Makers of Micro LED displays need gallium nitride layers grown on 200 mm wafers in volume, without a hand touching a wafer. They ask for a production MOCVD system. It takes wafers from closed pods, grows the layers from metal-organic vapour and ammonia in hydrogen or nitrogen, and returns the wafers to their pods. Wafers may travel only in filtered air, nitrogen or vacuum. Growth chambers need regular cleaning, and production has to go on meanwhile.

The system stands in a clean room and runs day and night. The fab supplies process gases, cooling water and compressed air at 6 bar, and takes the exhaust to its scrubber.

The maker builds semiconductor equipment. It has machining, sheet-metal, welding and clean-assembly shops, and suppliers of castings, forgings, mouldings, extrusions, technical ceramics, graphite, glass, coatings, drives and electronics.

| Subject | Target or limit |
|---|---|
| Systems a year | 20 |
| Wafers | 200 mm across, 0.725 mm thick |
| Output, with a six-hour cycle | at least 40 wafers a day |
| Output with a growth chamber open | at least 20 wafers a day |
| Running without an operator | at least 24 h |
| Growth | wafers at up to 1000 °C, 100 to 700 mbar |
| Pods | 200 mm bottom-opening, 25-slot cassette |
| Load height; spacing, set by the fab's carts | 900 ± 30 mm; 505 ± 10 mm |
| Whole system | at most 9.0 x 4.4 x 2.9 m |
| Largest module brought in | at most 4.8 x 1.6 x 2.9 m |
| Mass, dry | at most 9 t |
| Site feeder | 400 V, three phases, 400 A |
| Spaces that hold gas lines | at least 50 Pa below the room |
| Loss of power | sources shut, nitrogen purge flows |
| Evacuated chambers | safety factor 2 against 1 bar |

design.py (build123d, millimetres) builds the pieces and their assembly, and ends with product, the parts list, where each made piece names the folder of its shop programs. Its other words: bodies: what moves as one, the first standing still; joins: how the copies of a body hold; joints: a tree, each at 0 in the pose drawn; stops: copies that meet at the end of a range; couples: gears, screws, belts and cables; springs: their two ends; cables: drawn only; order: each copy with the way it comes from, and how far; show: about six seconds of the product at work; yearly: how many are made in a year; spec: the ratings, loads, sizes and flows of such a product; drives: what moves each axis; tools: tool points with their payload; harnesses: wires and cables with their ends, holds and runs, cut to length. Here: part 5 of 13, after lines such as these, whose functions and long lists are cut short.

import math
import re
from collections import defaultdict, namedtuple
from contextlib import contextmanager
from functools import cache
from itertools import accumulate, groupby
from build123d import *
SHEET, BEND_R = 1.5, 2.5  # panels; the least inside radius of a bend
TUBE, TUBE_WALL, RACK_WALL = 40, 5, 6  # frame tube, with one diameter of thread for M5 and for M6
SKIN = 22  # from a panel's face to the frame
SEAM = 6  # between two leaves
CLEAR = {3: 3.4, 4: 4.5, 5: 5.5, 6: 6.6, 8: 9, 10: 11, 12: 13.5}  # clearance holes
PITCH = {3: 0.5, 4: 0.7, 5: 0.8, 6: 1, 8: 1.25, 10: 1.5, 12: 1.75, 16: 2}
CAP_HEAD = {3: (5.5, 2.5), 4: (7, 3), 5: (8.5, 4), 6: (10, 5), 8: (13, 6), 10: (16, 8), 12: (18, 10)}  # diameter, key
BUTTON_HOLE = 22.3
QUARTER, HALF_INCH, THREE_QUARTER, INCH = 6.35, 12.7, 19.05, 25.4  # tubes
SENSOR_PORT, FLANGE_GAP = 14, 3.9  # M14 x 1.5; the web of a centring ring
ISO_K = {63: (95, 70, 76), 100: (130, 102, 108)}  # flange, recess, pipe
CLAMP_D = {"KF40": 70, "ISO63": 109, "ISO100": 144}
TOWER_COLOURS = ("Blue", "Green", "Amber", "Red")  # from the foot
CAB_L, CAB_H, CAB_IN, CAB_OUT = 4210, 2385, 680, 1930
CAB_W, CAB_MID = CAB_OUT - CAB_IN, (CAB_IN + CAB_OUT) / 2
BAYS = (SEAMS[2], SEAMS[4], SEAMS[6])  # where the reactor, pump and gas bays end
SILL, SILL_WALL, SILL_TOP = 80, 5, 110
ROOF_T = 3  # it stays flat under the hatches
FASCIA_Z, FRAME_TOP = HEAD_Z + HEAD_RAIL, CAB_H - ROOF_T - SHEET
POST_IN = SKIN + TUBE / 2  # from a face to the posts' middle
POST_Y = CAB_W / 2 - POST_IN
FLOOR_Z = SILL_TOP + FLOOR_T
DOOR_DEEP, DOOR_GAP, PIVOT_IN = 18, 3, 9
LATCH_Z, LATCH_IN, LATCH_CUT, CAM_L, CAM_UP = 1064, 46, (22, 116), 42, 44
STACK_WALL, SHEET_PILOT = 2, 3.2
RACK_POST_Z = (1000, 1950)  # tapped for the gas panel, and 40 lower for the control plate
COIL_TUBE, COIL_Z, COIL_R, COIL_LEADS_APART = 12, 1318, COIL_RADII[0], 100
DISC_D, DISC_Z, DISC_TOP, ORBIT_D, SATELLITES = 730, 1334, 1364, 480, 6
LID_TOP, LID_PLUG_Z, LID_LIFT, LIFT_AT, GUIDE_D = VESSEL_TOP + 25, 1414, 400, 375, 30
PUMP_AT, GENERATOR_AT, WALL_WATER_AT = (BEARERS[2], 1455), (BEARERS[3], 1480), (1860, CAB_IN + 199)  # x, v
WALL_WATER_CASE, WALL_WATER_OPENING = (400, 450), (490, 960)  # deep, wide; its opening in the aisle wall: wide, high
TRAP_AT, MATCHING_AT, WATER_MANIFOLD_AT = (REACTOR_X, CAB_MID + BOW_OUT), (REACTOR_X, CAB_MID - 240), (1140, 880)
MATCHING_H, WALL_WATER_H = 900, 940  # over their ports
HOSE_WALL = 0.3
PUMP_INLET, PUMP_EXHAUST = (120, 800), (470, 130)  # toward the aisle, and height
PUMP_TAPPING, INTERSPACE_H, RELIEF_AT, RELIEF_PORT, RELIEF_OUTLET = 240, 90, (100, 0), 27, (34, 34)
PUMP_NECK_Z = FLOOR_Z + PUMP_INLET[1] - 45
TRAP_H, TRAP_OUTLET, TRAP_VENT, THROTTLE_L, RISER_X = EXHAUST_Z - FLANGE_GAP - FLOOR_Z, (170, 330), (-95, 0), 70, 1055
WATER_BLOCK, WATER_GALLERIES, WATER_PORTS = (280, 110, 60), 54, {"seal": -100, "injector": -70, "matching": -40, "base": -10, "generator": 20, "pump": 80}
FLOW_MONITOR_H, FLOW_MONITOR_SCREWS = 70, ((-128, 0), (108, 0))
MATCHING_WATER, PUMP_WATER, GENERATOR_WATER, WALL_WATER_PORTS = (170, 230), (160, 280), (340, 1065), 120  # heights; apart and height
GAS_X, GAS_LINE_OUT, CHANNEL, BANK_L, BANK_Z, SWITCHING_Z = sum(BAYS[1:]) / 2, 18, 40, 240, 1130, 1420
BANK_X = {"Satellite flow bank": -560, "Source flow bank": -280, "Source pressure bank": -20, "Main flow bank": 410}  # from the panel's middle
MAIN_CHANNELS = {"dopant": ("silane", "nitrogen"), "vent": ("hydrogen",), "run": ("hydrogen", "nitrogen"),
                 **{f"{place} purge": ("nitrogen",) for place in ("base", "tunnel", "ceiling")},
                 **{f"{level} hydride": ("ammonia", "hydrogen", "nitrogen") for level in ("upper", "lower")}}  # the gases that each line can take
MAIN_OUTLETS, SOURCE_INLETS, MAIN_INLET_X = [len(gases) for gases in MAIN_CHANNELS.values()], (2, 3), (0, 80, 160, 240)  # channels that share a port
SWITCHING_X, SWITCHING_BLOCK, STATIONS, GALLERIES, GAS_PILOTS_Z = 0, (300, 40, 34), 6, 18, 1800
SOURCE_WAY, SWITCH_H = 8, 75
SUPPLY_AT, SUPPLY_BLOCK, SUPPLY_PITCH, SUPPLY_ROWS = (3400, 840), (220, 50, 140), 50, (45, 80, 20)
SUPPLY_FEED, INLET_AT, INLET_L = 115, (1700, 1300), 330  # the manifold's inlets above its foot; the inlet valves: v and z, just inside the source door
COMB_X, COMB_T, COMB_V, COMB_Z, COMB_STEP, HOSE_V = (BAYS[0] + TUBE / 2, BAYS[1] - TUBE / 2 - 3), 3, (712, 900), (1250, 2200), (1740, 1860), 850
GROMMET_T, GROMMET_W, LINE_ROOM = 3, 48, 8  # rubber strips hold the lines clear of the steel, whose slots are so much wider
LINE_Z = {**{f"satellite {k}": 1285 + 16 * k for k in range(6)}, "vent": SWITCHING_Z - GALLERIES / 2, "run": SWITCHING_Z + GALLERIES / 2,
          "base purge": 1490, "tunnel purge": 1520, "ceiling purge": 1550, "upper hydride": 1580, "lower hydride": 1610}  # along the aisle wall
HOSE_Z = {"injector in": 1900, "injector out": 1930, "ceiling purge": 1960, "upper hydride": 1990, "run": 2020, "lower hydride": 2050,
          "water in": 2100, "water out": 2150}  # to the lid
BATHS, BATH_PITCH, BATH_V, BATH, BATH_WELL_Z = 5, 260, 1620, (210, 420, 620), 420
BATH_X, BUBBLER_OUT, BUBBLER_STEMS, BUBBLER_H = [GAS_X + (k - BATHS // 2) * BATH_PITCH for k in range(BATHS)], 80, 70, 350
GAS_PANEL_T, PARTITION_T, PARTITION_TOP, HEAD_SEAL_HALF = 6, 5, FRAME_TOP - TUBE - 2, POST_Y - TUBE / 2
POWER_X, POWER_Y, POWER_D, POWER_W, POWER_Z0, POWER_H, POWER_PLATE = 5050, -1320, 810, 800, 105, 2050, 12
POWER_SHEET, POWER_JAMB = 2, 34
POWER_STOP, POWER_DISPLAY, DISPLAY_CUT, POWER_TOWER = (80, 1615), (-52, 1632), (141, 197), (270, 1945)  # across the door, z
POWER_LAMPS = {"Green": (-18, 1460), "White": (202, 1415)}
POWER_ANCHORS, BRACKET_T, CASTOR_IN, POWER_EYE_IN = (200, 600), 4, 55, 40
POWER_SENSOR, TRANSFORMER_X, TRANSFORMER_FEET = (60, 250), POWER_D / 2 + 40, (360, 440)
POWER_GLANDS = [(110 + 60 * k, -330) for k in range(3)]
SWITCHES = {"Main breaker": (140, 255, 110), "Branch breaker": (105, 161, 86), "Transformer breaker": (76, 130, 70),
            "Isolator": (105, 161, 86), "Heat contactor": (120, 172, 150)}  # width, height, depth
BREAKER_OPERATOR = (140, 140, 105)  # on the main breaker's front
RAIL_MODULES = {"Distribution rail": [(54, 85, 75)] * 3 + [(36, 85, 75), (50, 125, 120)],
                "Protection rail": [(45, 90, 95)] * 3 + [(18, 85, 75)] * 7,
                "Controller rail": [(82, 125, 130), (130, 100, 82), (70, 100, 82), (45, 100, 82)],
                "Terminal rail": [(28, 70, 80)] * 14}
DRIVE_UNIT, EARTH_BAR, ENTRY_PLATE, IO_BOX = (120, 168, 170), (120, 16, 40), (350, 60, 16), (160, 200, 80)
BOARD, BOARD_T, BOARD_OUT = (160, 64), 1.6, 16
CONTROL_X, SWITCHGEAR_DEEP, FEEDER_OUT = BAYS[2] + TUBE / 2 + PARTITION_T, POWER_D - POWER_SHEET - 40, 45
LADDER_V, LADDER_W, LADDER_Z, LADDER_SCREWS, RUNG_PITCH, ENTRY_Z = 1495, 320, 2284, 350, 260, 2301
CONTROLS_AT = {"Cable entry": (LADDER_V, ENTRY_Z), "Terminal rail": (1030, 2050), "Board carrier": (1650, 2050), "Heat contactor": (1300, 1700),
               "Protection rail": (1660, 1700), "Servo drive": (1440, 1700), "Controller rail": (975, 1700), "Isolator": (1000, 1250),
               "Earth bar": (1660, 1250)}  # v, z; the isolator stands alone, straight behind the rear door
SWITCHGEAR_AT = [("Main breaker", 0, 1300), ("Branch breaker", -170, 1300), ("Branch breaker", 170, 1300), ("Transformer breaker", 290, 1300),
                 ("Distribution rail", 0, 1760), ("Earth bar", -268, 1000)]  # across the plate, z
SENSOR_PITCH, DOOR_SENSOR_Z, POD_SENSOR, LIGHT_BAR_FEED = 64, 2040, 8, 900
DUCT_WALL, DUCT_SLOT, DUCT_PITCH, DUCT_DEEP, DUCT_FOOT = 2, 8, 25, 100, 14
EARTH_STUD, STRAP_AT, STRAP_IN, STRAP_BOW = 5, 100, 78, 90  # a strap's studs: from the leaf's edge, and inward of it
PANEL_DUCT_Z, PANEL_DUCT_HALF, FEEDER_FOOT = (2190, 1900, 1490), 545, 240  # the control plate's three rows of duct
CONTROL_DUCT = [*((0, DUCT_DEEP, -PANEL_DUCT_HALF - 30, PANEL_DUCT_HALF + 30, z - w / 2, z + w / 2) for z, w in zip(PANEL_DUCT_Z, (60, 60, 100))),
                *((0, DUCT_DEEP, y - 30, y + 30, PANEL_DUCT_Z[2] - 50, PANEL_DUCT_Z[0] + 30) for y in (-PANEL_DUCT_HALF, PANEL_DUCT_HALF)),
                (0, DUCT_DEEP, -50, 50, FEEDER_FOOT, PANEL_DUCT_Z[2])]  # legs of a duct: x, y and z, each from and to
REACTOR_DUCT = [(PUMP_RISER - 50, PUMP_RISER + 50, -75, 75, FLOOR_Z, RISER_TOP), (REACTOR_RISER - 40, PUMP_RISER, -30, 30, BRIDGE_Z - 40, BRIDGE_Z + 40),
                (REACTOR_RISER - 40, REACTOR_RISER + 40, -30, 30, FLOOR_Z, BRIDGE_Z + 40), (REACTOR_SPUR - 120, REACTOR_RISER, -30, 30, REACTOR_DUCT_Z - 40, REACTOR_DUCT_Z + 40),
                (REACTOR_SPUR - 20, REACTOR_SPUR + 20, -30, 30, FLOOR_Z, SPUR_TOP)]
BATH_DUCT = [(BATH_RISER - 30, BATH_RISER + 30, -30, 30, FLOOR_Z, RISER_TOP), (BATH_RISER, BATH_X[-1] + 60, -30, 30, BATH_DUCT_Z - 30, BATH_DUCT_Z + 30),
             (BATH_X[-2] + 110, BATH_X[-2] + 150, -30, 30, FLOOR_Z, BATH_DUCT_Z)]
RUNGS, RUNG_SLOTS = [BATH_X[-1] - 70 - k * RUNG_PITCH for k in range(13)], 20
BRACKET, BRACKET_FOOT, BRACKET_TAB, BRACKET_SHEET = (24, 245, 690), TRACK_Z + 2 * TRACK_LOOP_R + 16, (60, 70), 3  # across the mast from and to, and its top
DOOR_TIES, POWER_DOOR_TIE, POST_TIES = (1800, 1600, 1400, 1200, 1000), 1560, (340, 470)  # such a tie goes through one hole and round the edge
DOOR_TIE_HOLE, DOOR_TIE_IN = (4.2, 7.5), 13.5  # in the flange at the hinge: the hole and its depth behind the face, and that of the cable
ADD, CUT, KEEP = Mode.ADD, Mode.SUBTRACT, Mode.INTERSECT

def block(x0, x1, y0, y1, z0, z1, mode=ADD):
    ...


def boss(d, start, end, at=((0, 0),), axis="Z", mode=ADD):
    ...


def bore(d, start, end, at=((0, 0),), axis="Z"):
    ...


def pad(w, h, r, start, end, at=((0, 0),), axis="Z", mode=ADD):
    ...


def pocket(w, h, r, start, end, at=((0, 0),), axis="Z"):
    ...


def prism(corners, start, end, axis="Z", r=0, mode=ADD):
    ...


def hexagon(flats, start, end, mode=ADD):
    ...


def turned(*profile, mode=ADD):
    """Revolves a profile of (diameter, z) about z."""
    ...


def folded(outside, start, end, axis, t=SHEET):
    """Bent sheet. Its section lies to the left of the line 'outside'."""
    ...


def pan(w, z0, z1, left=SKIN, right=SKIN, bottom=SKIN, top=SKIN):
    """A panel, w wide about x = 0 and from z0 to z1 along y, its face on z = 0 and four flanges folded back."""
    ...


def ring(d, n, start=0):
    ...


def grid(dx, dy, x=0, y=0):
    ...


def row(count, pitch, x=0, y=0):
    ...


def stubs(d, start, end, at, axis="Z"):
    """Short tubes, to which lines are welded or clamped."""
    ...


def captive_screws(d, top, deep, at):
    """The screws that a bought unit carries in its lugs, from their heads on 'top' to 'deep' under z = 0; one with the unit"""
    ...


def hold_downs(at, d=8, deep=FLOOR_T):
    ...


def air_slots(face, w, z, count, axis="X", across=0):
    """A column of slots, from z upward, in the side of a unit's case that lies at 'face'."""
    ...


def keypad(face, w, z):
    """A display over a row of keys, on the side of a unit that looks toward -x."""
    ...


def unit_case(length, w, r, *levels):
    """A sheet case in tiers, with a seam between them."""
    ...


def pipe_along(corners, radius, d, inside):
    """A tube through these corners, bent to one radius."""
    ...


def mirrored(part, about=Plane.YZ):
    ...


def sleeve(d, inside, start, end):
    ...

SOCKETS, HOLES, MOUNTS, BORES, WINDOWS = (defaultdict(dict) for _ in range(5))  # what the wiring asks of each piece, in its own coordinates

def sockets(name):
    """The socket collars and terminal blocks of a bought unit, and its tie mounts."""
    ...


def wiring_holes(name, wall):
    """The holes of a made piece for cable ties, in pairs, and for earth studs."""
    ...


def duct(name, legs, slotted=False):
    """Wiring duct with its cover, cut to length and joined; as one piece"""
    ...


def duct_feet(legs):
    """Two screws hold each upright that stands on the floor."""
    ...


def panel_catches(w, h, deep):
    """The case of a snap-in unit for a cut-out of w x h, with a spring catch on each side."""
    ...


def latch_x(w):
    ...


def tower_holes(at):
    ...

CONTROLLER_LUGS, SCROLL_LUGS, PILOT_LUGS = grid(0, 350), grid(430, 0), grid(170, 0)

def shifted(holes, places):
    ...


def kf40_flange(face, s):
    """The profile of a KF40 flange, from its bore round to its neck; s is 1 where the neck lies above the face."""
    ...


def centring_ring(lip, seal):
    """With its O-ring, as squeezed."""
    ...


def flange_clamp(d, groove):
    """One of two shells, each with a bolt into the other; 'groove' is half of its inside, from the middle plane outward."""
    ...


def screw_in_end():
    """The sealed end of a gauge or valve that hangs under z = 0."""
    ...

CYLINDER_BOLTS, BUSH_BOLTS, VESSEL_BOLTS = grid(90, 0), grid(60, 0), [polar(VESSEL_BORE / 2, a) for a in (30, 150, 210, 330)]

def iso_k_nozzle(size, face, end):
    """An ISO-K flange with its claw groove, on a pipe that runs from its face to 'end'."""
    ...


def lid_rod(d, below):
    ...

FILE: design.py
@cache
def make_lid_cylinder_rod():
    return lid_rod(25, 75)


@cache
def make_lid_guide_rod():
    return lid_rod(GUIDE_D, 0)


@cache
def make_lid_guide_bush():
    with BuildPart() as bush:
        pad(74, 51, 12, 0, 10)
        boss(45, 10, 123)
        bore(GUIDE_D + 0.04, 0, 123)
        captive_screws(6, 10, 10, BUSH_BOLTS)
    return bush.part


# ---------------------------------------------------------------- pieces: pump, gas and control bays
UNIT_LUGS = {"Particle trap": grid(0, 280), "Matching unit": grid(0, 370), "Process pump": grid(700, 380), "Induction generator": grid(600, 430),
             "Wall water unit": grid(0, 300, 105), "Source bath": [(225, -70), (225, 70)]}


@cache
def make_process_pump():
    """Its inlet, water ports and exhaust lie toward +x; the exhaust looks down, for the fab's line to the scrubber.
    The relief line joins it behind the check valve; the lid seals' tapping is pumped through a port beside the inlet.
    """
    (x, face), deck, axis = PUMP_EXHAUST, 450, 600
    with BuildPart() as exhaust:
        turned(*kf40_flange(face, 1), (44.5, face + 40), (38, face + 40))
    with BuildPart() as pump:
        unit_case(800, 400, 12, 60, 130, deck)  # the multi-stage pump in its sound cover
        keypad(-400, 120, deck - 70)
        air_slots(-400, 280, 165, 8)
        pad(50, 260, 4, deck, axis - 90, grid(300, 0, PUMP_INLET[0]))
        pad(330, 210, 100, -80, 320, [(0, axis)], "X")  # the Roots blower on it, with ribs, gear cases and motor
        for rib in range(-80, 321, 50):
            pad(354, 234, 112, rib - 5, rib + 5, [(0, axis)], "X")
        pad(300, 190, 90, -160, 390, [(0, axis)], "X")
        boss(200, -176, -160, [(-55, axis)], "X")
        boss(170, -380, -176, [(-55, axis)], "X")
        pad(100, 100, 8, axis + 60, axis + 125, [(-270, -55)])
        boss(150, axis, PUMP_INLET[1] - 45, [(PUMP_INLET[0], 0)])
        boss(50, 0, 60, grid(700, 300))
        block(400, x + 30, -30, 30, face + 40, face + 100)
        stubs(INCH, face + 100, face + 120, [(x, 0)])
        bore(19, face + 40, face + 100, [(x, 0)])
        neck = PUMP_NECK_Z - FLOOR_Z
        block(PUMP_INLET[0], PUMP_TAPPING + 20, -20, 20, axis, neck)
        bore(ISO_K[100][1], neck - 30, neck, [(PUMP_INLET[0], 0)])
        bore(SENSOR_PORT, neck - 26, neck, [(PUMP_TAPPING, 0)])
        bore(8, PUMP_INLET[0], PUMP_TAPPING, [(0, neck - 20)], "X")
        add([Pos(PUMP_INLET[0], 0) * iso_k_nozzle(100, PUMP_INLET[1], PUMP_INLET[1] - 45), Pos(x, 0) * exhaust.part])  # ISO-K100, KF40
        stubs(THREE_QUARTER, 400, 420, grid(PUMP_WATER[0], 0, 0, PUMP_WATER[1]), "X")
        hold_downs(UNIT_LUGS["Process pump"])
        sockets("Process pump")
    return pump.part


@cache
def make_particle_trap():
    """Dust falls into it from the reactor; the vent line ends in its cover, where the relief valve stands ahead of the mesh."""
    (out, z), cover = TRAP_OUTLET, TRAP_H - 60
    with BuildPart() as trap:
        turned((0, 0), (250, 0), (250, cover - 30), (280, cover - 30), (280, cover), (0, cover))
        add([iso_k_nozzle(63, TRAP_H, cover), Pos(0, 0, z) * Rot(0, 90, 0) * iso_k_nozzle(100, out, 105)])
        for k in range(4):  # bellows
            add(sleeve(88, 74, cover + 6 + 8 * k, cover + 10 + 8 * k))
        boss(HALF_INCH, cover, cover + 25, [TRAP_VENT])
        hold_downs(UNIT_LUGS["Particle trap"])
        bore(244, 8, cover - 12)
        bore(70, cover - 12, cover)
        bore(10, cover - 12, cover + 25, [TRAP_VENT])
        bore(RELIEF_PORT, cover - 12, cover, [RELIEF_AT])
        bore(100, 0, 150, [(0, z)], "X")
    return trap.part


@cache
def make_relief_valve():
    """It lets a reactor, the lock or the transfer chamber blow off to the scrubber; without its poppet"""
    out, z = RELIEF_OUTLET
    with BuildPart() as valve:
        boss(RELIEF_PORT, -12, 0)
        hexagon(36, 0, 12)
        boss(42, 12, 75)
        boss(INCH, 0, out, [(0, z)], "X")
        bore(21, -12, z + 14)
        bore(20, 0, out, [(0, z)], "X")
    return valve.part


@cache
def make_interspace_monitor():
    """It pumps the room between the lid's O-rings, shuts it off, and watches it for a rise."""
    with BuildPart() as monitor:
        screw_in_end()
        pad(30, 30, 3, 15 - INTERSPACE_H, -14)
        boss(28, 15, 53, [(0, -29)], "X")  # solenoid
        boss(24, 15, 60, [(0, -60)], "X")  # gauge
        boss(8, -INTERSPACE_H, 15 - INTERSPACE_H)
        bore(4.6, -INTERSPACE_H, 12)
        sockets("Interspace monitor")
    return monitor.part


@cache
def make_iso63_ring():
    return centring_ring(ISO_K[63][1] - 0.3, 88)


@cache
def make_iso100_ring():
    return centring_ring(ISO_K[100][1] - 0.3, 120)


def iso_clamp(size):
    """Its flanks, at 15 degrees, ride up the flanges' rims and draw them onto the centring ring."""
    d, back, slope = ISO_K[size][0], FLANGE_GAP / 2 + 12, math.tan(math.radians(15))
    return flange_clamp(CLAMP_D[f"ISO{size}"], [(d + 3, back - 1.5 * slope), (d - 12, back + 6 * slope)])


@cache
def make_iso63_clamp():
    return iso_clamp(63)


@cache
def make_iso100_clamp():
    return iso_clamp(100)


@cache
def make_throttle_valve():
    """The gas flows along z; the motor stands on +y."""
    with BuildPart() as valve:
        add([iso_k_nozzle(100, s * THROTTLE_L / 2, 0) for s in (-1, 1)])
        boss(26, -64, 92, axis="Y")
        pad(90, 64, 6, 92, 190, axis="Y")
        bore(ISO_K[100][1], -THROTTLE_L, THROTTLE_L)
        bore(10.1, -60, 110, axis="Y")
        sockets("Throttle valve")
    return valve.part


@cache
def make_throttle_vane():
    """With the O-ring in its rim, as squeezed: shut, it parts the reactor from the pump."""
    d = ISO_K[100][1]
    with BuildPart() as vane:
        turned((0, -3), (d - 2, -3), (d - 2, -1.5), (d - 0.02, -0.5), (d - 0.02, 0.5), (d - 2, 1.5), (d - 2, 3), (0, 3))
        boss(10, -59.95, 109.95, axis="Y")
    return vane.part


THROTTLE_X = TRAP_AT[0] + TRAP_OUTLET[0] + FLANGE_GAP + THROTTLE_L / 2


@cache
def make_foreline_hose_far():
    pipe = ISO_K[100][2] - 2
    start = Vector(THROTTLE_X + THROTTLE_L / 2 + FLANGE_GAP, TRAP_AT[1], FLOOR_Z + TRAP_OUTLET[1])
    end = Vector(PUMP_AT[0], PUMP_AT[1] - PUMP_INLET[0], FLOOR_Z + PUMP_INLET[1] + FLANGE_GAP)
    top, flange = end.Z + 230, iso_k_nozzle(100, 0, 24)
    with BuildPart() as hose:
        pipe_along([start + (20, 0, 0), (RISER_X, start.Y, start.Z), (RISER_X, start.Y, top), (end.X, end.Y, top), end + (0, 0, 20)], 170, pipe, pipe - 2 * HOSE_WALL)
        add([Pos(start) * Rot(0, 90, 0) * flange, Pos(end) * flange])
    return hose.part


@cache
def make_foreline_hose_near():
    return mirrored(make_foreline_hose_far(), Plane.XZ)


def water_size(branch):
    return 8 if branch in ("seal", "injector") else THREE_QUARTER


@cache
def make_water_manifold():
    """Supply and return: the fab's lines come from below, the galleries' open ends serve the wall water unit."""
    length, _, high = WATER_BLOCK
    with BuildPart() as manifold:
        pad(*WATER_BLOCK[:2], 5, 0, high)
        bore(25, 25 - length / 2, length / 2, grid(WATER_GALLERIES, 0, 0, high / 2), "X")
        bore(24, 0, high / 2, grid(0, WATER_GALLERIES, -70))
        for name, x in WATER_PORTS.items():
            bore(water_size(name), high / 2, high, grid(0, WATER_GALLERIES, x))
        bore(5, high - 10, high, shifted(FLOW_MONITOR_SCREWS, grid(0, WATER_GALLERIES)))
    return manifold.part


@cache
def make_water_flow_monitor():
    """It stands on the return gallery. Each branch has a valve, and a switch in the heat's interlock."""
    (a, _), (b, _) = FLOW_MONITOR_SCREWS
    with BuildPart() as monitor:
        block(a - 8, b + 8, -16, 16, 0, 8)
        block(a + 10, b - 10, -16, 16, 8, FLOW_MONITOR_H)
        boss(20, -28, 28, [(x, FLOW_MONITOR_H / 2) for x in WATER_PORTS.values()], "Y")  # valve knobs and sight glasses
        for name, x in WATER_PORTS.items():
            bore(water_size(name), 0, FLOW_MONITOR_H, [(x, 0)])
        captive_screws(5, 8, 8, FLOW_MONITOR_SCREWS)
        sockets("Water flow monitor")
    return monitor.part


@cache
def make_induction_generator():
    with BuildPart() as generator:
        unit_case(700, 450, 6, 40, 120, 860, 1240)
        boss(50, 0, 40, grid(600, 350))
        keypad(-350, 220, 1120)
        pad(64, 64, 6, -356, -350, [(0, 940)], "X")  # main switch
        pad(14, 54, 5, -378, -356, [(0, 940)], "X")
        for side, _ in grid(200, 0):
            air_slots(-350, 160, 180, 12, across=side)
        stubs(THREE_QUARTER, 350, 370, grid(GENERATOR_WATER[0], 0, 0, GENERATOR_WATER[1]), "X")
        hold_downs(UNIT_LUGS["Induction generator"])
        sockets("Induction generator")
    return generator.part


@cache
def make_matching_unit():
    with BuildPart() as unit:
        unit_case(300, 340, 6, 0, 420, 850)  # capacitors below, transformer above
        for face in (-170, 170):
            air_slots(face, 200, 480, 10, "Y")
        stubs(20, 850, MATCHING_H, grid(0, COIL_LEADS_APART, COIL_R + MATCHING_AT[1] - CAB_MID))  # current and water for the coil
        stubs(THREE_QUARTER, -170, -150, [(0, z) for z in MATCHING_WATER], "X")
        hold_downs(UNIT_LUGS["Matching unit"])
        sockets("Matching unit")
    return unit.part


@cache
def make_wall_water_unit():
    """Its front, at +x, closes an opening in the aisle wall. With the two screws in its toe holes undone, it rolls out into the aisle on its hoses."""
    (deep, w), (opening, high), lugs = WALL_WATER_CASE, WALL_WATER_OPENING, UNIT_LUGS["Wall water unit"]
    face = -deep / 2 - 4
    with BuildPart() as case:
        unit_case(deep, w, 6, 30, 680, 900)
        pad(deep, w - 50, 6, 0, 30)  # plinth with rollers
        pad(opening + 30, high + 15, 6, face, -deep / 2, [(0, (high + 15) / 2)], "X")
        keypad(face, 140, 790)
        air_slots(face, 320, 200, 10)
    with BuildPart() as unit:
        mirror(case.part, Plane.YZ)
        pocket(70, 110, 0, lugs[0][0] - 25, deep, [(y, 55) for _, y in lugs], "X")
        pad(70, 70, 0, 0, 6, lugs)
        hold_downs(lugs)
        stubs(INCH, 900, WALL_WATER_H, grid(0, WALL_WATER_PORTS))
        for s in (-1, 1):  # the fab's water comes in on either side
            stubs(INCH, s * w / 2, s * (w / 2 + 15), grid(WATER_GALLERIES, 0, WALL_WATER_AT[1] - WATER_MANIFOLD_AT[1], 100), "Y")
        sockets("Wall water unit")
    return unit.part


@cache
def make_source_bath():
    w, deep, high = BATH
    with BuildPart() as bath:
        unit_case(deep, w, 8, 0, BATH_WELL_Z - 40, high - 20, high)  # refrigerator, tank and rim
        air_slots(-deep / 2, w - 50, 50, 10)
        pad(120, w - 20, 8, high, high + 130, [(deep / 2 - 70, 0)])  # controller and stirrer
        keypad(deep / 2 - 130, 120, high + 70)
        pocket(160, 150, 20, BATH_WELL_Z, high, [(-BUBBLER_OUT, 0)])
        hold_downs(UNIT_LUGS["Source bath"])
        sockets("Source bath")
    return bath.part


@cache
def make_bubbler():
    """Carrier gas goes down the dip tube on -y, and leaves with the vapour on +y.
    A third valve joins the stems above the other two, so that both lines are swept before their face seals are opened.
    """
    stems, valves, cross = grid(0, BUBBLER_STEMS), 245, 290
    with BuildPart() as bubbler:
        turned((0, 0), (114, 0), (114, 205), (100, 215), (0, 215))
        boss(HALF_INCH, 215, BUBBLER_H, stems)
        boss(HALF_INCH, -BUBBLER_STEMS / 2, BUBBLER_STEMS / 2, [(0, cross)], "Y")
        for y, z in [*grid(BUBBLER_STEMS, 0, 0, valves), (0, cross)]:  # hand valves; the third is shut
            pad(28, 28, 3, z - 15, z + 15, [(0, y)])
            boss(36, -60, -14, [(y, z)], "X")
        for stem in stems:  # face seal 1/4, with the line's nut
            prism(shifted(ring(22, 6), [stem]), BUBBLER_H - 32, BUBBLER_H - 4)
        bore(108, 4, 200)
        boss(QUARTER, 12, 200, stems[:1])
        bore(4.6, 12, BUBBLER_H, stems)
        for _, y in stems:
            bore(4, math.copysign(1, y), y, [(0, cross)], "Y")
    return bubbler.part


def shared_ports(groups):
    """x of the ports of a flow bank, each in the middle of the channels that share it."""
    return [(sum(groups[:k]) + (n - sum(groups)) / 2) * CHANNEL for k, n in enumerate(groups)]


def bank_lugs(channels):
    return grid(channels * CHANNEL + 20, 0)


def bank_body(count, way):
    """Each channel has a shut-off valve and a controller."""
    pad(count * CHANNEL, BANK_L - 30, 0, 0, 30)
    pad(28.5, 105, 0, 30, 135, row(count, CHANNEL, y=way * 35))
    pad(28.5, 28.5, 0, 30, 38, row(count, CHANNEL, y=-way * 60))
    boss(27, 38, 100, row(count, CHANNEL, y=-way * 60))
    hold_downs(bank_lugs(count), 5, GAS_PANEL_T)


def bank_ends(groups, s):
    end = BANK_L / 2
    for x, n in zip(shared_ports(groups), groups):
        boss(HALF_INCH, s * (end - 15), s * end, [(x, GAS_LINE_OUT)], "Y")
        pocket((n - 1) * CHANNEL + 8, 8, 0, s * (end - 30), s * (end - 22), [(x, GAS_LINE_OUT)], "Y")
        bore(QUARTER, s * (end - 22), s * end, [(x, GAS_LINE_OUT)], "Y")


def flow_bank(name, inlets, outlets, way=1):
    """Channels side by side on one base; the gas flows toward y times 'way'."""
    count, end = sum(inlets), BANK_L / 2
    with BuildPart() as bank:
        bank_body(count, way)
        pocket(4, 4, 0, 25 - end, end - 25, row(count, CHANNEL, y=GAS_LINE_OUT), "Y")
        bank_ends(inlets, -way)
        bank_ends(outlets, way)
        sockets(name)
    return bank.part

@cache
def make_main_flow_bank_near():
    """Each gas has a gallery under the channels. The silane and ammonia lines are swept by carrier gas from their controllers on."""
    feeds = [gas for gases in MAIN_CHANNELS.values() for gas in gases]
    with BuildPart() as bank:
        bank_body(len(feeds), 1)
        bank_ends(MAIN_OUTLETS, 1)
        for k, (gas, inlet) in enumerate(zip(SUPPLY_X, MAIN_INLET_X)):
            y, channels = 12 * k - 90, [x for (x, _), feed in zip(row(len(feeds), CHANNEL), feeds) if feed == gas]
            boss(HALF_INCH, -BANK_L / 2, 15 - BANK_L / 2, [(inlet, GAS_LINE_OUT)], "Y")
            bore(QUARTER, -BANK_L / 2, y, [(inlet, GAS_LINE_OUT)], "Y")
            block(min(inlet, *channels), max(inlet, *channels), y - 4, y + 4, 4, 10, CUT)
            pocket(8, 8, 0, 4, GAS_LINE_OUT + 4, [(x, y) for x in (inlet, *channels)])
            pocket(4, 4, 0, y, BANK_L / 2 - 25, [(x, GAS_LINE_OUT) for x in channels], "Y")
        sockets("Main flow bank")
    return bank.part


@cache
def make_main_flow_bank_far():
    return mirrored(make_main_flow_bank_near())


@cache
def make_source_flow_bank_near():
    """Nitrogen for the indium and triethylgallium bubblers, hydrogen for gallium, aluminium and magnesium."""
    return flow_bank("Source flow bank", SOURCE_INLETS, (1,) * BATHS, -1)


@cache
def make_source_flow_bank_far():
    return mirrored(make_source_flow_bank_near())


@cache
def make_source_pressure_bank():
    return flow_bank("Source pressure bank", (1,) * BATHS, (1,) * BATHS)


@cache
def make_satellite_flow_bank():
    return flow_bank("Satellite flow bank", (SATELLITES,), (1,) * SATELLITES)


BANK_CHANNELS = dict(zip(BANK_X, (SATELLITES, BATHS, BATHS, sum(MAIN_OUTLETS))))
SWITCHING_SCREWS, MOUNT_SCREWS, MOUNT_PORTS = grid(SWITCHING_BLOCK[0] - 44, 0), grid(21.8, 21.8), [(0, y) for y in (-7.75, 0, 7.75)]  # surface mount 1.125


@cache
def make_run_vent_manifold():
    """Each source comes up to a valve's centre port, and is switched down into the run gallery (+y) or the vent gallery."""
    (length, wide, high), stations = SWITCHING_BLOCK, row(STATIONS, CHANNEL)
    galleries = grid(GALLERIES, 0, 0, GAS_LINE_OUT)
    with BuildPart() as manifold:
        pad(length, wide, 0, 0, high)
        bore(8, -length, length, galleries, "X")
        bore(QUARTER, -wide / 2, 4, row(STATIONS, CHANNEL, y=SOURCE_WAY), "Y")
        bore(4.6, SOURCE_WAY, high, stations)
        bore(4.6, GAS_LINE_OUT, high, shifted(MOUNT_PORTS[::2], stations))
        bore(7.4, high - 0.6, high, shifted(MOUNT_PORTS, stations))  # C-seals
        bore(4, high - 9, high, shifted(MOUNT_SCREWS, stations))
        bore(CLEAR[5], 0, high, SWITCHING_SCREWS)
    return manifold.part


@cache
def make_switching_valve():
    with BuildPart() as valve:
        pad(28.5, 28.5, 0, 0, 8)
        turned((0, 8), (21, 8), (21, 30), (28, 30), (28, SWITCH_H), (0, SWITCH_H))
        captive_screws(4, 8, 7, MOUNT_SCREWS)
        bore(4.6, 0, 5, MOUNT_PORTS)
        pocket(5, 20, 0, 5, 7)
    return valve.part


SUPPLY_BRANCHES = {"silane": 0, "hydrogen": 1, "nitrogen": 3, "ammonia": 0}
SUPPLY_X = {gas: x for gas, (x, _) in zip(SUPPLY_BRANCHES, row(4, SUPPLY_PITCH))}


@cache
def make_supply_manifold_far():
    """Each gas comes from its inlet valves on +y, and rises to the main flow bank, with branches below; pilot air passes in the middle."""
    _, wide, high = SUPPLY_BLOCK
    with BuildPart() as manifold:
        pad(*SUPPLY_BLOCK[:2], 0, 0, high)
        for gas, x in SUPPLY_X.items():  # no deeper than its lowest port, so that the purge sweeps all of it
            bore(HALF_INCH, min([SUPPLY_FEED, *SUPPLY_ROWS[: SUPPLY_BRANCHES[gas]]]) - 8, high, [(x, 0)])
        bore(10, 0, wide, [(x, SUPPLY_FEED) for x in SUPPLY_X.values()], "Y")
        bore(10, 0, high)
        bore(QUARTER, 0, wide, [(SUPPLY_X[gas], z) for gas, count in SUPPLY_BRANCHES.items() for z in SUPPLY_ROWS[:count]], "Y")
    return manifold.part


@cache
def make_supply_manifold_near():
    return mirrored(make_supply_manifold_far(), Plane.XZ)


INLET_LUGS = grid(len(SUPPLY_X) * SUPPLY_PITCH + 20, 240)


@cache
def make_inlet_valve_bank():
    """Each gas rises through a hand valve that takes a padlock, a purge valve, a regulator and a gauge.
    With a gas locked off, nitrogen sweeps its line from that valve's seat through manifold and flow bank to the vent; without the valves' insides
    """
    end, lock, purge, regulator, gauge = INLET_L / 2, -110, -55, 15, 90

    def sticks(y):
        return [(x, y) for x in SUPPLY_X.values()]

    with BuildPart() as bank:
        pad(len(SUPPLY_X) * SUPPLY_PITCH, INLET_L - 30, 0, 0, 30)
        boss(HALF_INCH, -end, end, sticks(GAS_LINE_OUT), "Y")
        pad(38, 38, 0, 30, 38, [p for y in (lock, purge, regulator, gauge) for p in sticks(y)])
        boss(28, 38, 80, sticks(lock) + sticks(purge) + sticks(gauge))
        pad(12, 44, 3, 80, 104, sticks(lock))
        bore(8, -end, end, [(lock - 12, 94)], "X")  # for the padlocks
        boss(36, 80, 96, sticks(purge))  # the nitrogen's own feeds the purge gallery
        boss(38, 38, 110, sticks(regulator))
        boss(44, 110, 128, sticks(regulator))
        boss(44, 80, 100, sticks(gauge))
        hold_downs(INLET_LUGS, 5, PARTITION_T)
        bore(10, -end, end, sticks(GAS_LINE_OUT), "Y")
        bore(4.6, min(SUPPLY_X.values()), max(SUPPLY_X.values()), [(purge, 6)], "X")
    return bank.part


def line_size(name):
    return INCH if "water" in name else water_size("injector") if "injector" in name else QUARTER if "satellite" in name or "purge" in name else HALF_INCH


def line_holes(v, heights):
    for name, z in heights.items():
        bore(line_size(name), 0, GROMMET_T, [(v, z)])


def line_slot(v, heights):
    low, high, w = min(heights.values()), max(heights.values()), round(max(map(line_size, heights)) + LINE_ROOM)
    pocket(w, high - low + w, 6, 0, COMB_T, [(v, (low + high) / 2)])


LINE_V = CAB_IN + SKIN + TUBE + GAS_PANEL_T + GAS_LINE_OUT


@cache
def make_line_comb():
    """It carries the lines along the aisle wall, and the hoses to the lid; x is v, y the height."""
    with BuildPart() as comb:
        prism([(COMB_V[0], COMB_Z[0]), (LINE_V + 25, COMB_Z[0]), (LINE_V + 25, COMB_STEP[0]), (COMB_V[1], COMB_STEP[1]), (COMB_V[1], COMB_Z[1]),
               (COMB_V[0], COMB_Z[1])], 0, COMB_T, r=6)
        line_slot(LINE_V, LINE_Z)
        line_slot(HOSE_V, HOSE_Z)
    return comb.part


@cache
def make_gas_bay_partition():
    """It makes the gas bay an extracted box of its own, apart from generator and pump; x is v, y the height."""
    top = PARTITION_TOP
    with BuildPart() as partition:
        block(COMB_V[0], 2 * CAB_MID - COMB_V[0], FLOOR_Z, top, 0, COMB_T)
        pocket(LADDER_W + 60, 2 * (top - LADDER_Z + 20), 5, 0, COMB_T, [(LADDER_V, top)])
        line_slot(LINE_V, LINE_Z)
        wiring_holes("Gas bay partition", COMB_T)
    return partition.part


@cache
def make_partition_grommet():
    """It seals round the lines where they leave the gas bay."""
    low, high = min(LINE_Z.values()), max(LINE_Z.values())
    with BuildPart() as strip:
        pad(GROMMET_W, high - low + GROMMET_W, 6, 0, GROMMET_T, [(LINE_V, (low + high) / 2)])
        line_holes(LINE_V, LINE_Z)
    return strip.part


@cache
def make_ladder_grommet():
    """It closes the partition up to the roof, round the ladder and each of its looms; x is v, y the height."""
    with BuildPart() as sheet:
        block(CAB_MID - HEAD_SEAL_HALF, CAB_MID + HEAD_SEAL_HALF, LADDER_Z - 50, CAB_H - ROOF_T, 0, GROMMET_T)
        for s in (-1, 1):
            block(LADDER_V + s * LADDER_W / 2, LADDER_V + s * (LADDER_W / 2 + SHEET), LADDER_Z - 4, CAB_H, 0, GROMMET_T, CUT)
        for at, d in BORES["Ladder grommet"].items():
            bore(d, 0, GROMMET_T, [at])
    return sheet.part


@cache
def make_head_strip():
    """It closes the gap between the control plate and the roof."""
    with BuildPart() as strip:
        block(-HEAD_SEAL_HALF, HEAD_SEAL_HALF, PARTITION_TOP, CAB_H - ROOF_T, 0, PARTITION_T)
    return strip.part


@cache
def make_comb_grommet():
    """It grips the lines, and the hoses that flex as the lid rises."""
    rim = GROMMET_W / 2
    way = [(LINE_V, min(LINE_Z.values()) - rim), (LINE_V, COMB_STEP[0]), (HOSE_V, COMB_STEP[1]), (HOSE_V, max(HOSE_Z.values()) + rim)]
    with BuildPart() as strip:
        prism([(v + rim, z) for v, z in way] + [(v - rim, z) for v, z in reversed(way)], 0, GROMMET_T, r=6)
        line_holes(LINE_V, LINE_Z)
        line_holes(HOSE_V, HOSE_Z)
    return strip.part


GAS_PANEL_SCREWS = [p for z in RACK_POST_Z for p in grid(BAYS[2] - BAYS[1], 0, 0, z)]
PARTITION_SCREWS = [p for z in RACK_POST_Z for p in grid(2 * POST_Y, 0, 0, z - TUBE)]


@cache
def make_gas_panel():
    with BuildPart() as plate:
        pad(BAYS[2] - BAYS[1] + 30, RACK_POST_Z[1] - RACK_POST_Z[0] + 40, 5, 0, GAS_PANEL_T, [(0, sum(RACK_POST_Z) / 2)])
        bore(CLEAR[6], 0, GAS_PANEL_T, GAS_PANEL_SCREWS)
        banks = [p for name, x in BANK_X.items() for p in shifted(bank_lugs(BANK_CHANNELS[name]), [(x, BANK_Z)])]
        bore(5, 0, GAS_PANEL_T, banks + shifted(SWITCHING_SCREWS, [(SWITCHING_X, SWITCHING_Z)]) + shifted(PILOT_LUGS, [(SWITCHING_X, GAS_PILOTS_Z)]))
        wiring_holes("Gas panel", GAS_PANEL_T)
    return plate.part


@cache
def make_control_plate():
    """It carries the controls, and walls them off from the gas bay; +x is outward."""
    with BuildPart() as plate:
        block(-POST_Y - 15, POST_Y + 15, FLOOR_Z, PARTITION_TOP, 0, PARTITION_T)
        bore(CLEAR[6], 0, PARTITION_T, PARTITION_SCREWS)
        bore(5, 0, PARTITION_T, [(v - CAB_MID + x, z + y) for name, (v, z) in CONTROLS_AT.items() for x, y in DEVICE_SCREWS[name]])
        bore(5, 0, PARTITION_T, CONTROL_DUCT_SCREWS + shifted(INLET_LUGS, [(INLET_AT[0] - CAB_MID, INLET_AT[1])]))
        pocket(LADDER_W, 40, 5, 0, PARTITION_T, [(LADDER_V - CAB_MID, ENTRY_Z)])
    return plate.part


# ---------------------------------------------------------------- pieces: power cabinet (x from its door's face)
POWER_DOOR_W, POWER_FLOOR, POWER_CEILING = POWER_W - SEAM, POWER_Z0 + POWER_PLATE, POWER_H - POWER_PLATE
CASTORS = grid(POWER_D - 2 * CASTOR_IN, POWER_W - 2 * CASTOR_IN, POWER_D / 2)
POWER_EYES = grid(POWER_D - 2 * POWER_EYE_IN - SKIN, POWER_W - 2 * POWER_EYE_IN, (POWER_D + SKIN) / 2)
BRACKET_SCREWS, POWER_BACK_SCREWS = grid(36, 0, 0, 160), [p for z in (200, 1080, 1960) for p in grid(POWER_W - 30, 0, 0, z)]


def power_plate(tapped, glands=()):
    with BuildPart() as plate:
        pad(POWER_D, POWER_W, 4, 0, POWER_PLATE, [(POWER_D / 2, 0)])
        bore(12, 0, POWER_PLATE, tapped)
        bore(32, 0, POWER_PLATE, glands)
        bore(5, 0, POWER_PLATE, [(PIVOT_IN, PIVOT_IN - POWER_DOOR_W / 2)])
    return plate.part


@cache
def make_power_base():
    with BuildPart() as base:
        add(power_plate(CASTORS + grid(*TRANSFORMER_FEET, TRANSFORMER_X)))
        pocket(70, 480, 10, 0, POWER_PLATE, [(SWITCHGEAR_DEEP - FEEDER_OUT + 10, 0)])  # the feeders run under the floor
        wiring_holes("Power base", POWER_PLATE)
    return base.part


@cache
def make_power_roof():
    with BuildPart() as plate:
        add(power_plate(POWER_EYES, POWER_GLANDS))
        bore(5, 0, POWER_PLATE, grid(0, SENSOR_PITCH, *POWER_SENSOR))
    return plate.part


@cache
def make_power_side_near():
    x, y = POWER_D - POWER_SHEET, -POWER_W / 2
    with BuildPart() as side:
        folded([(SKIN + TUBE, y + POWER_JAMB), (SKIN, y + POWER_JAMB), (SKIN, y), (x, y), (x, y + POWER_JAMB)], POWER_FLOOR, POWER_CEILING, "Z", POWER_SHEET)
        bore(SHEET_PILOT, y, y + POWER_SHEET, shifted(BRACKET_SCREWS, [(along, 0) for along in POWER_ANCHORS]), "Y")
        bore(SHEET_PILOT, x - POWER_SHEET, x, POWER_BACK_SCREWS, "X")
        wiring_holes("Power side near", POWER_SHEET)
    return side.part


@cache
def make_power_side_far():
    return mirrored(make_power_side_near(), Plane.XZ)


@cache
def make_power_back():
    with BuildPart() as back:
        block(POWER_D - POWER_SHEET, POWER_D, 3 - POWER_W / 2, POWER_W / 2 - 3, POWER_FLOOR, POWER_CEILING - 1)
        bore(CLEAR[4], POWER_D - POWER_SHEET, POWER_D, POWER_BACK_SCREWS, "X")
        pocket(10, 240, 0, POWER_D - POWER_SHEET, POWER_D, [(24 * k, z) for k in range(-13, 14) for z in (300, 1800)], "X")  # the transformer's air
    return back.part


@cache
def make_switchgear_plate():
    x, half = POWER_D - POWER_SHEET, POWER_W / 2 - 50
    with BuildPart() as plate:
        folded([(x, half), (SWITCHGEAR_DEEP, half), (SWITCHGEAR_DEEP, -half), (x, -half)], 800, POWER_CEILING - 60, "Z", PARTITION_T)
        bore(5, SWITCHGEAR_DEEP, x, [(-u - i, z + j) for name, u, z in SWITCHGEAR_AT for i, j in DEVICE_SCREWS[name]], "X")
        wiring_holes("Switchgear plate", PARTITION_T)
    return plate.part


@cache
def make_power_door():
    w = POWER_DOOR_W
    with BuildPart() as leaf:
        pan(w, POWER_FLOOR + DOOR_GAP, POWER_CEILING - DOOR_GAP, SKIN, DOOR_DEEP, DOOR_DEEP, DOOR_DEEP)
        pocket(*LATCH_CUT, 0, -SHEET, 0, [(-latch_x(w), LATCH_Z)])
        pocket(*DISPLAY_CUT, 0, -SHEET, 0, [POWER_DISPLAY])
        bore(BUTTON_HOLE, -SHEET, 0, [POWER_STOP, *POWER_LAMPS.values()])
        tower_holes([POWER_TOWER])
        bore(6.3, POWER_FLOOR, POWER_CEILING, [(w / 2 - PIVOT_IN, -PIVOT_IN)], "Y")
        bore(EARTH_STUD, POWER_FLOOR, POWER_FLOOR + SKIN, [(w / 2 - PIVOT_IN - STRAP_AT, -PIVOT_IN)], "Y")  # a flush stud for the earth strap
        bore(DOOR_TIE_HOLE[0], w / 2 - SHEET, w / 2, [(POWER_DOOR_TIE, -DOOR_TIE_HOLE[1])], "X")
    return leaf.part


@cache
def make_power_display():
    w, h = DISPLAY_CUT
    with BuildPart() as display:
        panel_catches(w, h, 40)
        pad(w + 16, h + 18, 5, 0, 6)
        pocket(w - 30, h - 30, 0, 5.5, 6)
        sockets("Power display")
    return display.part


@cache
def make_levelling_castor():
    """It stands on its pad, with the wheel just off the floor."""
    with BuildPart() as castor:
        pad(76, 76, 8, POWER_Z0 - 8, POWER_Z0)
        boss(12, POWER_Z0, POWER_Z0 + 15)
        prism([(-36, 22), (58, 22), (58, 60), (36, POWER_Z0 - 8), (-36, POWER_Z0 - 8)], -34, 34, "Y", r=8)
        pocket(44, 24, 4, -40, 40, [(-4, 58)], "Y")
        turned((0, 0), (58, 0), (58, 12), (24, 14), (24, 52), (40, 52), (40, 64), (24, 64), (24, 72), (0, 72))  # pad, screw and thumb wheel
        boss(50, -13, 13, [(56, 28)], "Y")
    return castor.part


@cache
def make_floor_bracket():
    with BuildPart() as bracket:
        folded([(0, 55), (0, 0), (180, 0)], -32, 32, "X", BRACKET_T)
        bore(CLEAR[4], 0, 4, BRACKET_SCREWS)
        bore(14, 0, 4, [(0, 34)], "Y")
    return bracket.part


@cache
def make_power_gland():
    with BuildPart() as gland:
        turned((0, -12), (32, -12), (32, 14), (38, 14), (38, 28), (28, 36), (0, 36))
        hexagon(40, 0, 7)
        bore(21, -12, 36)
    return gland.part


@cache
def make_transformer():
    """Three coils on the limbs of a core, whose yokes are clamped between channels."""
    limbs = [(0, 205 * k) for k in (-1, 0, 1)]
    with BuildPart() as transformer:
        pad(TRANSFORMER_FEET[0] + 40, 60, 0, 0, 30, grid(0, TRANSFORMER_FEET[1]))
        pocket(50, 30, 0, -200, 200, grid(TRANSFORMER_FEET[1], 0, 0, 20), "X")
        for z in (30, 460):
            pad(190, 600, 0, z, z + 100)
            pocket(80, 600, 0, z + 6, z + 94, grid(200, 0))
            boss(20, -75, 75, row(4, 180, y=z + 50), "X")  # yoke bolts
        pad(110, 100, 0, 130, 460, limbs)
        pad(270, 185, 70, 145, 445, limbs)
        pad(30, 4, 0, 445, 500, shifted(grid(236, 0), limbs))  # lugs
        captive_screws(12, 5, POWER_PLATE, grid(*TRANSFORMER_FEET))
        sockets("Transformer")
    return transformer.part


# ---------------------------------------------------------------- pieces: electrics (their backs on z = 0, y is up)
def rail_length(name):
    return sum(w for w, _, _ in RAIL_MODULES[name])


DEVICE_SCREWS = {**{name: grid(0, h - 40) for name, (_, h, _) in SWITCHES.items()}, **{name: grid(rail_length(name) + 16, 0) for name in RAIL_MODULES},
                 "Servo drive": grid(0, DRIVE_UNIT[1] + 14), "Earth bar": grid(EARTH_BAR[0] + 14, 0), "Board carrier": grid(BOARD[0] + 24, 0),
                 "Cable entry": grid(ENTRY_PLATE[0] - 14, 0)}
LADDER_HANGERS = [p for x in (POST_IN, *BAYS) for p in grid(0, LADDER_SCREWS, x)]


def three_pole(name, handle=True):
    w, h, deep = SWITCHES[name]
    with BuildPart() as switch:
        pad(w, h, 3, 0, deep)
        pocket(w / 4, 14, 2, deep - 12, deep, [p for s in (-1, 1) for p in row(3, w / 3, y=s * (h / 2 - 8))])  # terminal screws
        pad(w / 4, 14 if handle else 40, 3, deep, deep + (22 if handle else 4))
        captive_screws(5, deep, PARTITION_T, DEVICE_SCREWS[name])
    return switch.part


@cache
def make_main_breaker():
    """Its operator closes it from the door's display, with the door shut."""
    (w, h, out), deep = BREAKER_OPERATOR, SWITCHES["Main breaker"][2]
    with BuildPart() as breaker:
        add(three_pole("Main breaker"))
        pad(w, h, 3, deep, deep + out)
    return breaker.part


@cache
def make_branch_breaker():
    return three_pole("Branch breaker")


@cache
def make_transformer_breaker():
    return three_pole("Transformer breaker")


@cache
def make_isolator():
    return three_pole("Isolator")


@cache
def make_heat_contactor():
    return three_pole("Heat contactor", handle=False)


def fitted_rail(name):
    """A 35 mm rail with its modules side by side; as one piece"""
    modules = RAIL_MODULES[name]
    with BuildPart() as rail:
        pad(rail_length(name) + 30, 35, 0, 0, 7.5)
        for (w, h, deep), end in zip(modules, accumulate(w for w, _, _ in modules)):
            at = [(end - (w + rail_length(name)) / 2, 0)]
            pad(w - 0.6, h, 0, 7.5, deep, at)
            pad(w - 6, 30, 0, deep, deep + 6, at)
        captive_screws(5, 7.5, PARTITION_T, DEVICE_SCREWS[name])
    return rail.part


@cache
def make_distribution_rail():
    return fitted_rail("Distribution rail")


@cache
def make_protection_rail():
    return fitted_rail("Protection rail")


@cache
def make_controller_rail():
    return fitted_rail("Controller rail")


@cache
def make_terminal_rail():
    return fitted_rail("Terminal rail")


@cache
def make_servo_drive():
    w, h, deep = DRIVE_UNIT
    with BuildPart() as unit:
        pad(w, h + 28, 3, 0, 4)
        pad(w, h, 0, 4, deep)
        pad(22, 40, 2, deep, deep + 12, [p for y in (-45, 45) for p in row(3, w / 3, y=y)])  # plugs
        captive_screws(5, 4, PARTITION_T, DEVICE_SCREWS["Servo drive"])
    return unit.part


@cache
def make_earth_bar():
    w, h, deep = EARTH_BAR
    with BuildPart() as bar:
        pad(w + 28, h, 0, 0, 4)
        pad(w, h, 0, 4, deep)
        boss(10, deep, deep + 5, row(6, 20))
        captive_screws(5, 4, PARTITION_T, DEVICE_SCREWS["Earth bar"])
    return bar.part


@cache
def make_cable_entry():
    """It is split, and its inserts seal each loom where that leaves the gas bay."""
    with BuildPart() as frame:
        pad(*ENTRY_PLATE[:2], 6, 0, ENTRY_PLATE[2])
        for at, d in BORES["Cable entry"].items():
            bore(d, 0, ENTRY_PLATE[2], [at])
        captive_screws(5, ENTRY_PLATE[2], PARTITION_T, DEVICE_SCREWS["Cable entry"])
    return frame.part


@cache
def make_cable_ladder():
    """It hangs under the top ties; z points down from them."""
    deep, half = FRAME_TOP - TUBE - LADDER_Z, LADDER_W / 2
    with BuildPart() as ladder:
        for s in (-1, 1):
            block(SKIN + 5, BAYS[2] + 15, s * half, s * (half + SHEET), 0, deep + 4)
        pad(30, 26, 0, 0, 3, [(x, y * (LADDER_W + 26) / LADDER_SCREWS) for x, y in LADDER_HANGERS])
        pad(30, LADDER_W, 0, deep, deep + 4, [(x, 0) for x in RUNGS])
        pocket(16, 6, 0, deep, deep + 4, [(x, y) for x in RUNGS for y, _ in row(LADDER_W // RUNG_SLOTS - 1, RUNG_SLOTS)])  # for the ties
        captive_screws(5, 3, TUBE_WALL, LADDER_HANGERS)
    return ladder.part


@cache
def make_interlock_board():
    with BuildPart() as board:
        pad(*BOARD, 0, 0, BOARD_T)
    return board.part


@cache
def make_board_carrier():
    """The board lies on its rim and rib, between two end walls and under four catches."""
    (w, h), top = BOARD, BOARD_OUT + BOARD_T
    with BuildPart() as carrier:
        pad(w + 40, h + 6, 3, 0, 3)
        pad(w, h - 2, 0, 3, BOARD_OUT)
        pocket(w - 4, h / 2 - 4, 0, 3, BOARD_OUT, grid(0, h / 2 - 2))
        pad(3, h, 0, 3, top + 2, grid(w + 3.2, 0))
        catch = [(0.05, 3), (1.3, 3), (1.3, top + 4), (0.3, top + 4), (-0.6, top), (0.05, top)]
        for x, y in grid(w / 2, h):
            prism([(y + math.copysign(1, y) * out, z) for out, z in catch], x - 6, x + 6, "X")
        captive_screws(5, 3, PARTITION_T, DEVICE_SCREWS["Board carrier"])
    return carrier.part


def door_sensor(name, heads):
    """It is screwed to a post; each head is (x0, x1, z0)."""
    with BuildPart() as sensor:
        pad(24, SENSOR_PITCH + 16, 4, 0, 4)
        for x0, x1, z0 in heads:
            block(0, x1, -20, 20, 4, 20)
            block(x0, x1, -20, 20, z0, 20)
        captive_screws(5, 4, TUBE_WALL, grid(0, SENSOR_PITCH))
        sockets(name)
    return sensor.part


@cache
def make_twin_door_sensor():
    """Its heads reach past the post to the leaves on either side."""
    return door_sensor("Twin door sensor", [(s * 24, s * 46, 8 - SKIN - TUBE) for s in (-1, 1)])


@cache
def make_door_sensor():
    return door_sensor("Door sensor", [(-12, POST_IN - 8, 2)])


@cache
def make_pod_sensor():
    with BuildPart() as sensor:
        boss(POD_SENSOR, -50, 0)
        hexagon(13, -26.5, -22.5)
        sockets("Pod sensor")
    return sensor.part


@cache
def make_front_end_box():
    w, h, deep = IO_BOX
    with BuildPart() as case:
        pad(w, h, 6, 0, deep, [(w / 2 - 14, 0)])
        captive_screws(5, deep, TUBE_WALL, grid(0, SENSOR_PITCH))
        sockets("Front end box")
    return case.part


CONTROL_DUCT_SCREWS, BRACKET_BOLTS = [*(p for z in PANEL_DUCT_Z for p in grid(2 * PANEL_DUCT_HALF, 0, 0, z)), (0, FEEDER_FOOT + 60)], grid(0, 280, 36, 480)


@cache
def make_control_duct():
    """Its back lies on x = 0."""
    with BuildPart() as ducts:
        duct("Control duct", CONTROL_DUCT, slotted=True)
        boss(5, -PARTITION_T, DUCT_WALL, CONTROL_DUCT_SCREWS, "X")  # its screws; one with the duct
        boss(CAP_HEAD[5][0], DUCT_WALL, DUCT_WALL + 3, CONTROL_DUCT_SCREWS, "X")
    return ducts.part


def trunking(name, legs):
    """Closed steel duct that stands on the cabinet's floor; x and z as in the machine."""
    feet = duct_feet(legs)
    with BuildPart() as ducts:
        duct(name, legs)
        pad(30, 2 * DUCT_FOOT + 2, 0, FLOOR_Z, FLOOR_Z + 4, feet)
        boss(8, SILL_TOP, FLOOR_Z + 4, feet)  # its screws; one with the duct
        boss(CAP_HEAD[8][0], FLOOR_Z + 4, FLOOR_Z + 12, feet)
    return ducts.part


@cache
def make_reactor_duct():
    return trunking("Reactor duct", REACTOR_DUCT)


@cache
def make_bath_duct():
    return trunking("Bath duct", BATH_DUCT)


@cache
def make_cable_bracket():
    """On the back of the front robot's mast. Its tab carries the track's loop, and its web the lift's."""
    (x0, x1, top), (w, out) = BRACKET, BRACKET_TAB
    with BuildPart() as bracket:
        folded([(BRACKET_FOOT, out), (BRACKET_FOOT, 0), (top, 0)], x0, x1, "X", BRACKET_SHEET)
        block(x0, x1 - w, BRACKET_FOOT, BRACKET_FOOT + 3 * BRACKET_SHEET, 0, out, CUT)
        bore(CLEAR[5], 0, BRACKET_SHEET, BRACKET_BOLTS)
        wiring_holes("Cable bracket", BRACKET_SHEET)
    return bracket.part


# ---------------------------------------------------------------- the list of pieces
PAINT, BLACK = "#c9ccd0 paint", "black plastic"
S235, DC01, ALU, ALU_SHEET = "mild steel S235", "steel DC01", "aluminium 6061-T6", "aluminium 5052-H32"
SS304, SS316 = "stainless steel 304", "stainless steel 316L"
PIECES = {}


def made(material, finish, *names, **more):
    for name in names:
        PIECES[name] = {"folder": re.sub(r"\W+", "_", name.lower()), "material": material, "finish": finish, **more}


def bought(name, sold_as, material, finish, grams, threads=(), **more):
    PIECES[name] = {"bought": sold_as, "material": material, "finish": finish, "grams": grams, **more}
    if threads:
        PIECES[name]["threads"] = threads


def thread(d, start, end, at=((0, 0),), axis="Z", male=False, pitch=None):
    point = {"X": lambda u, v, w: [w, u, v], "Y": lambda u, v, w: [u, w, v], "Z": lambda u, v, w: [u, v, w]}[axis]
    return [{"male": male, "d": d, "pitch": pitch or PITCH[d], "from": point(*p, start), "to": point(*p, end)} for p in at]


def seal(name, d, cord, rubber="FKM"):
    PIECES[name] = {"bought": f"ORING {d - cord:g}x{cord:g}", "material": f"rubber {rubber}", "finish": "black rubber"}


PIECES["Sheet screw"] = {"bought": "TAPPING 4.2x9.5"}
bought("Levelling foot", "rigid steel machine foot M12 x 100, base 50 with anchor lug, 1000 kg", "zinc steel", "zinc steel", 620, thread(12, 28, 128, male=True))
bought("Wide foot", "rigid machine foot M12 x 80 with lock nut, base 80, 500 kg", "zinc steel", BLACK, 160, thread(12, 28, 108, male=True))
bought("Eye bolt", "eye bolt DIN580 M12, 340 kg, steel C15E, zinc-plated", "forged steel C15E", "zinc steel", 163, thread(12, 0, -20.5, male=True))
bought("Stop button", "emergency stop button 22 mm, 40 mm head, twist release, 2 NC", "pa6", "red plastic", 56, thread(22, 0, -14, male=True, pitch=1.5))
bought("Stop guard", "guard collar 84 for a 22 mm stop button", "pa6", "#d8b830 plastic", 30)
bought("Button nut", "fixing ring M22 x 1.5", "pa6", "grey plastic", 4, thread(22, -SHEET, -SHEET - 6, pitch=1.5))
for colour in ("Green", "White", "Amber"):
    tint = "#e8d27a" if colour == "Amber" else colour.lower()
    bought(f"{colour} pilot lamp", f"snap-in pilot lamp 22 mm, LED 24 V 0.5 W, {colour.lower()}", "pc", f"{tint} plastic", 20)
TINTS = dict(zip(TOWER_COLOURS, ("#2030b0 plastic", "#7ddc5a plastic", "#f5e63c plastic", "#f03018 plastic")))
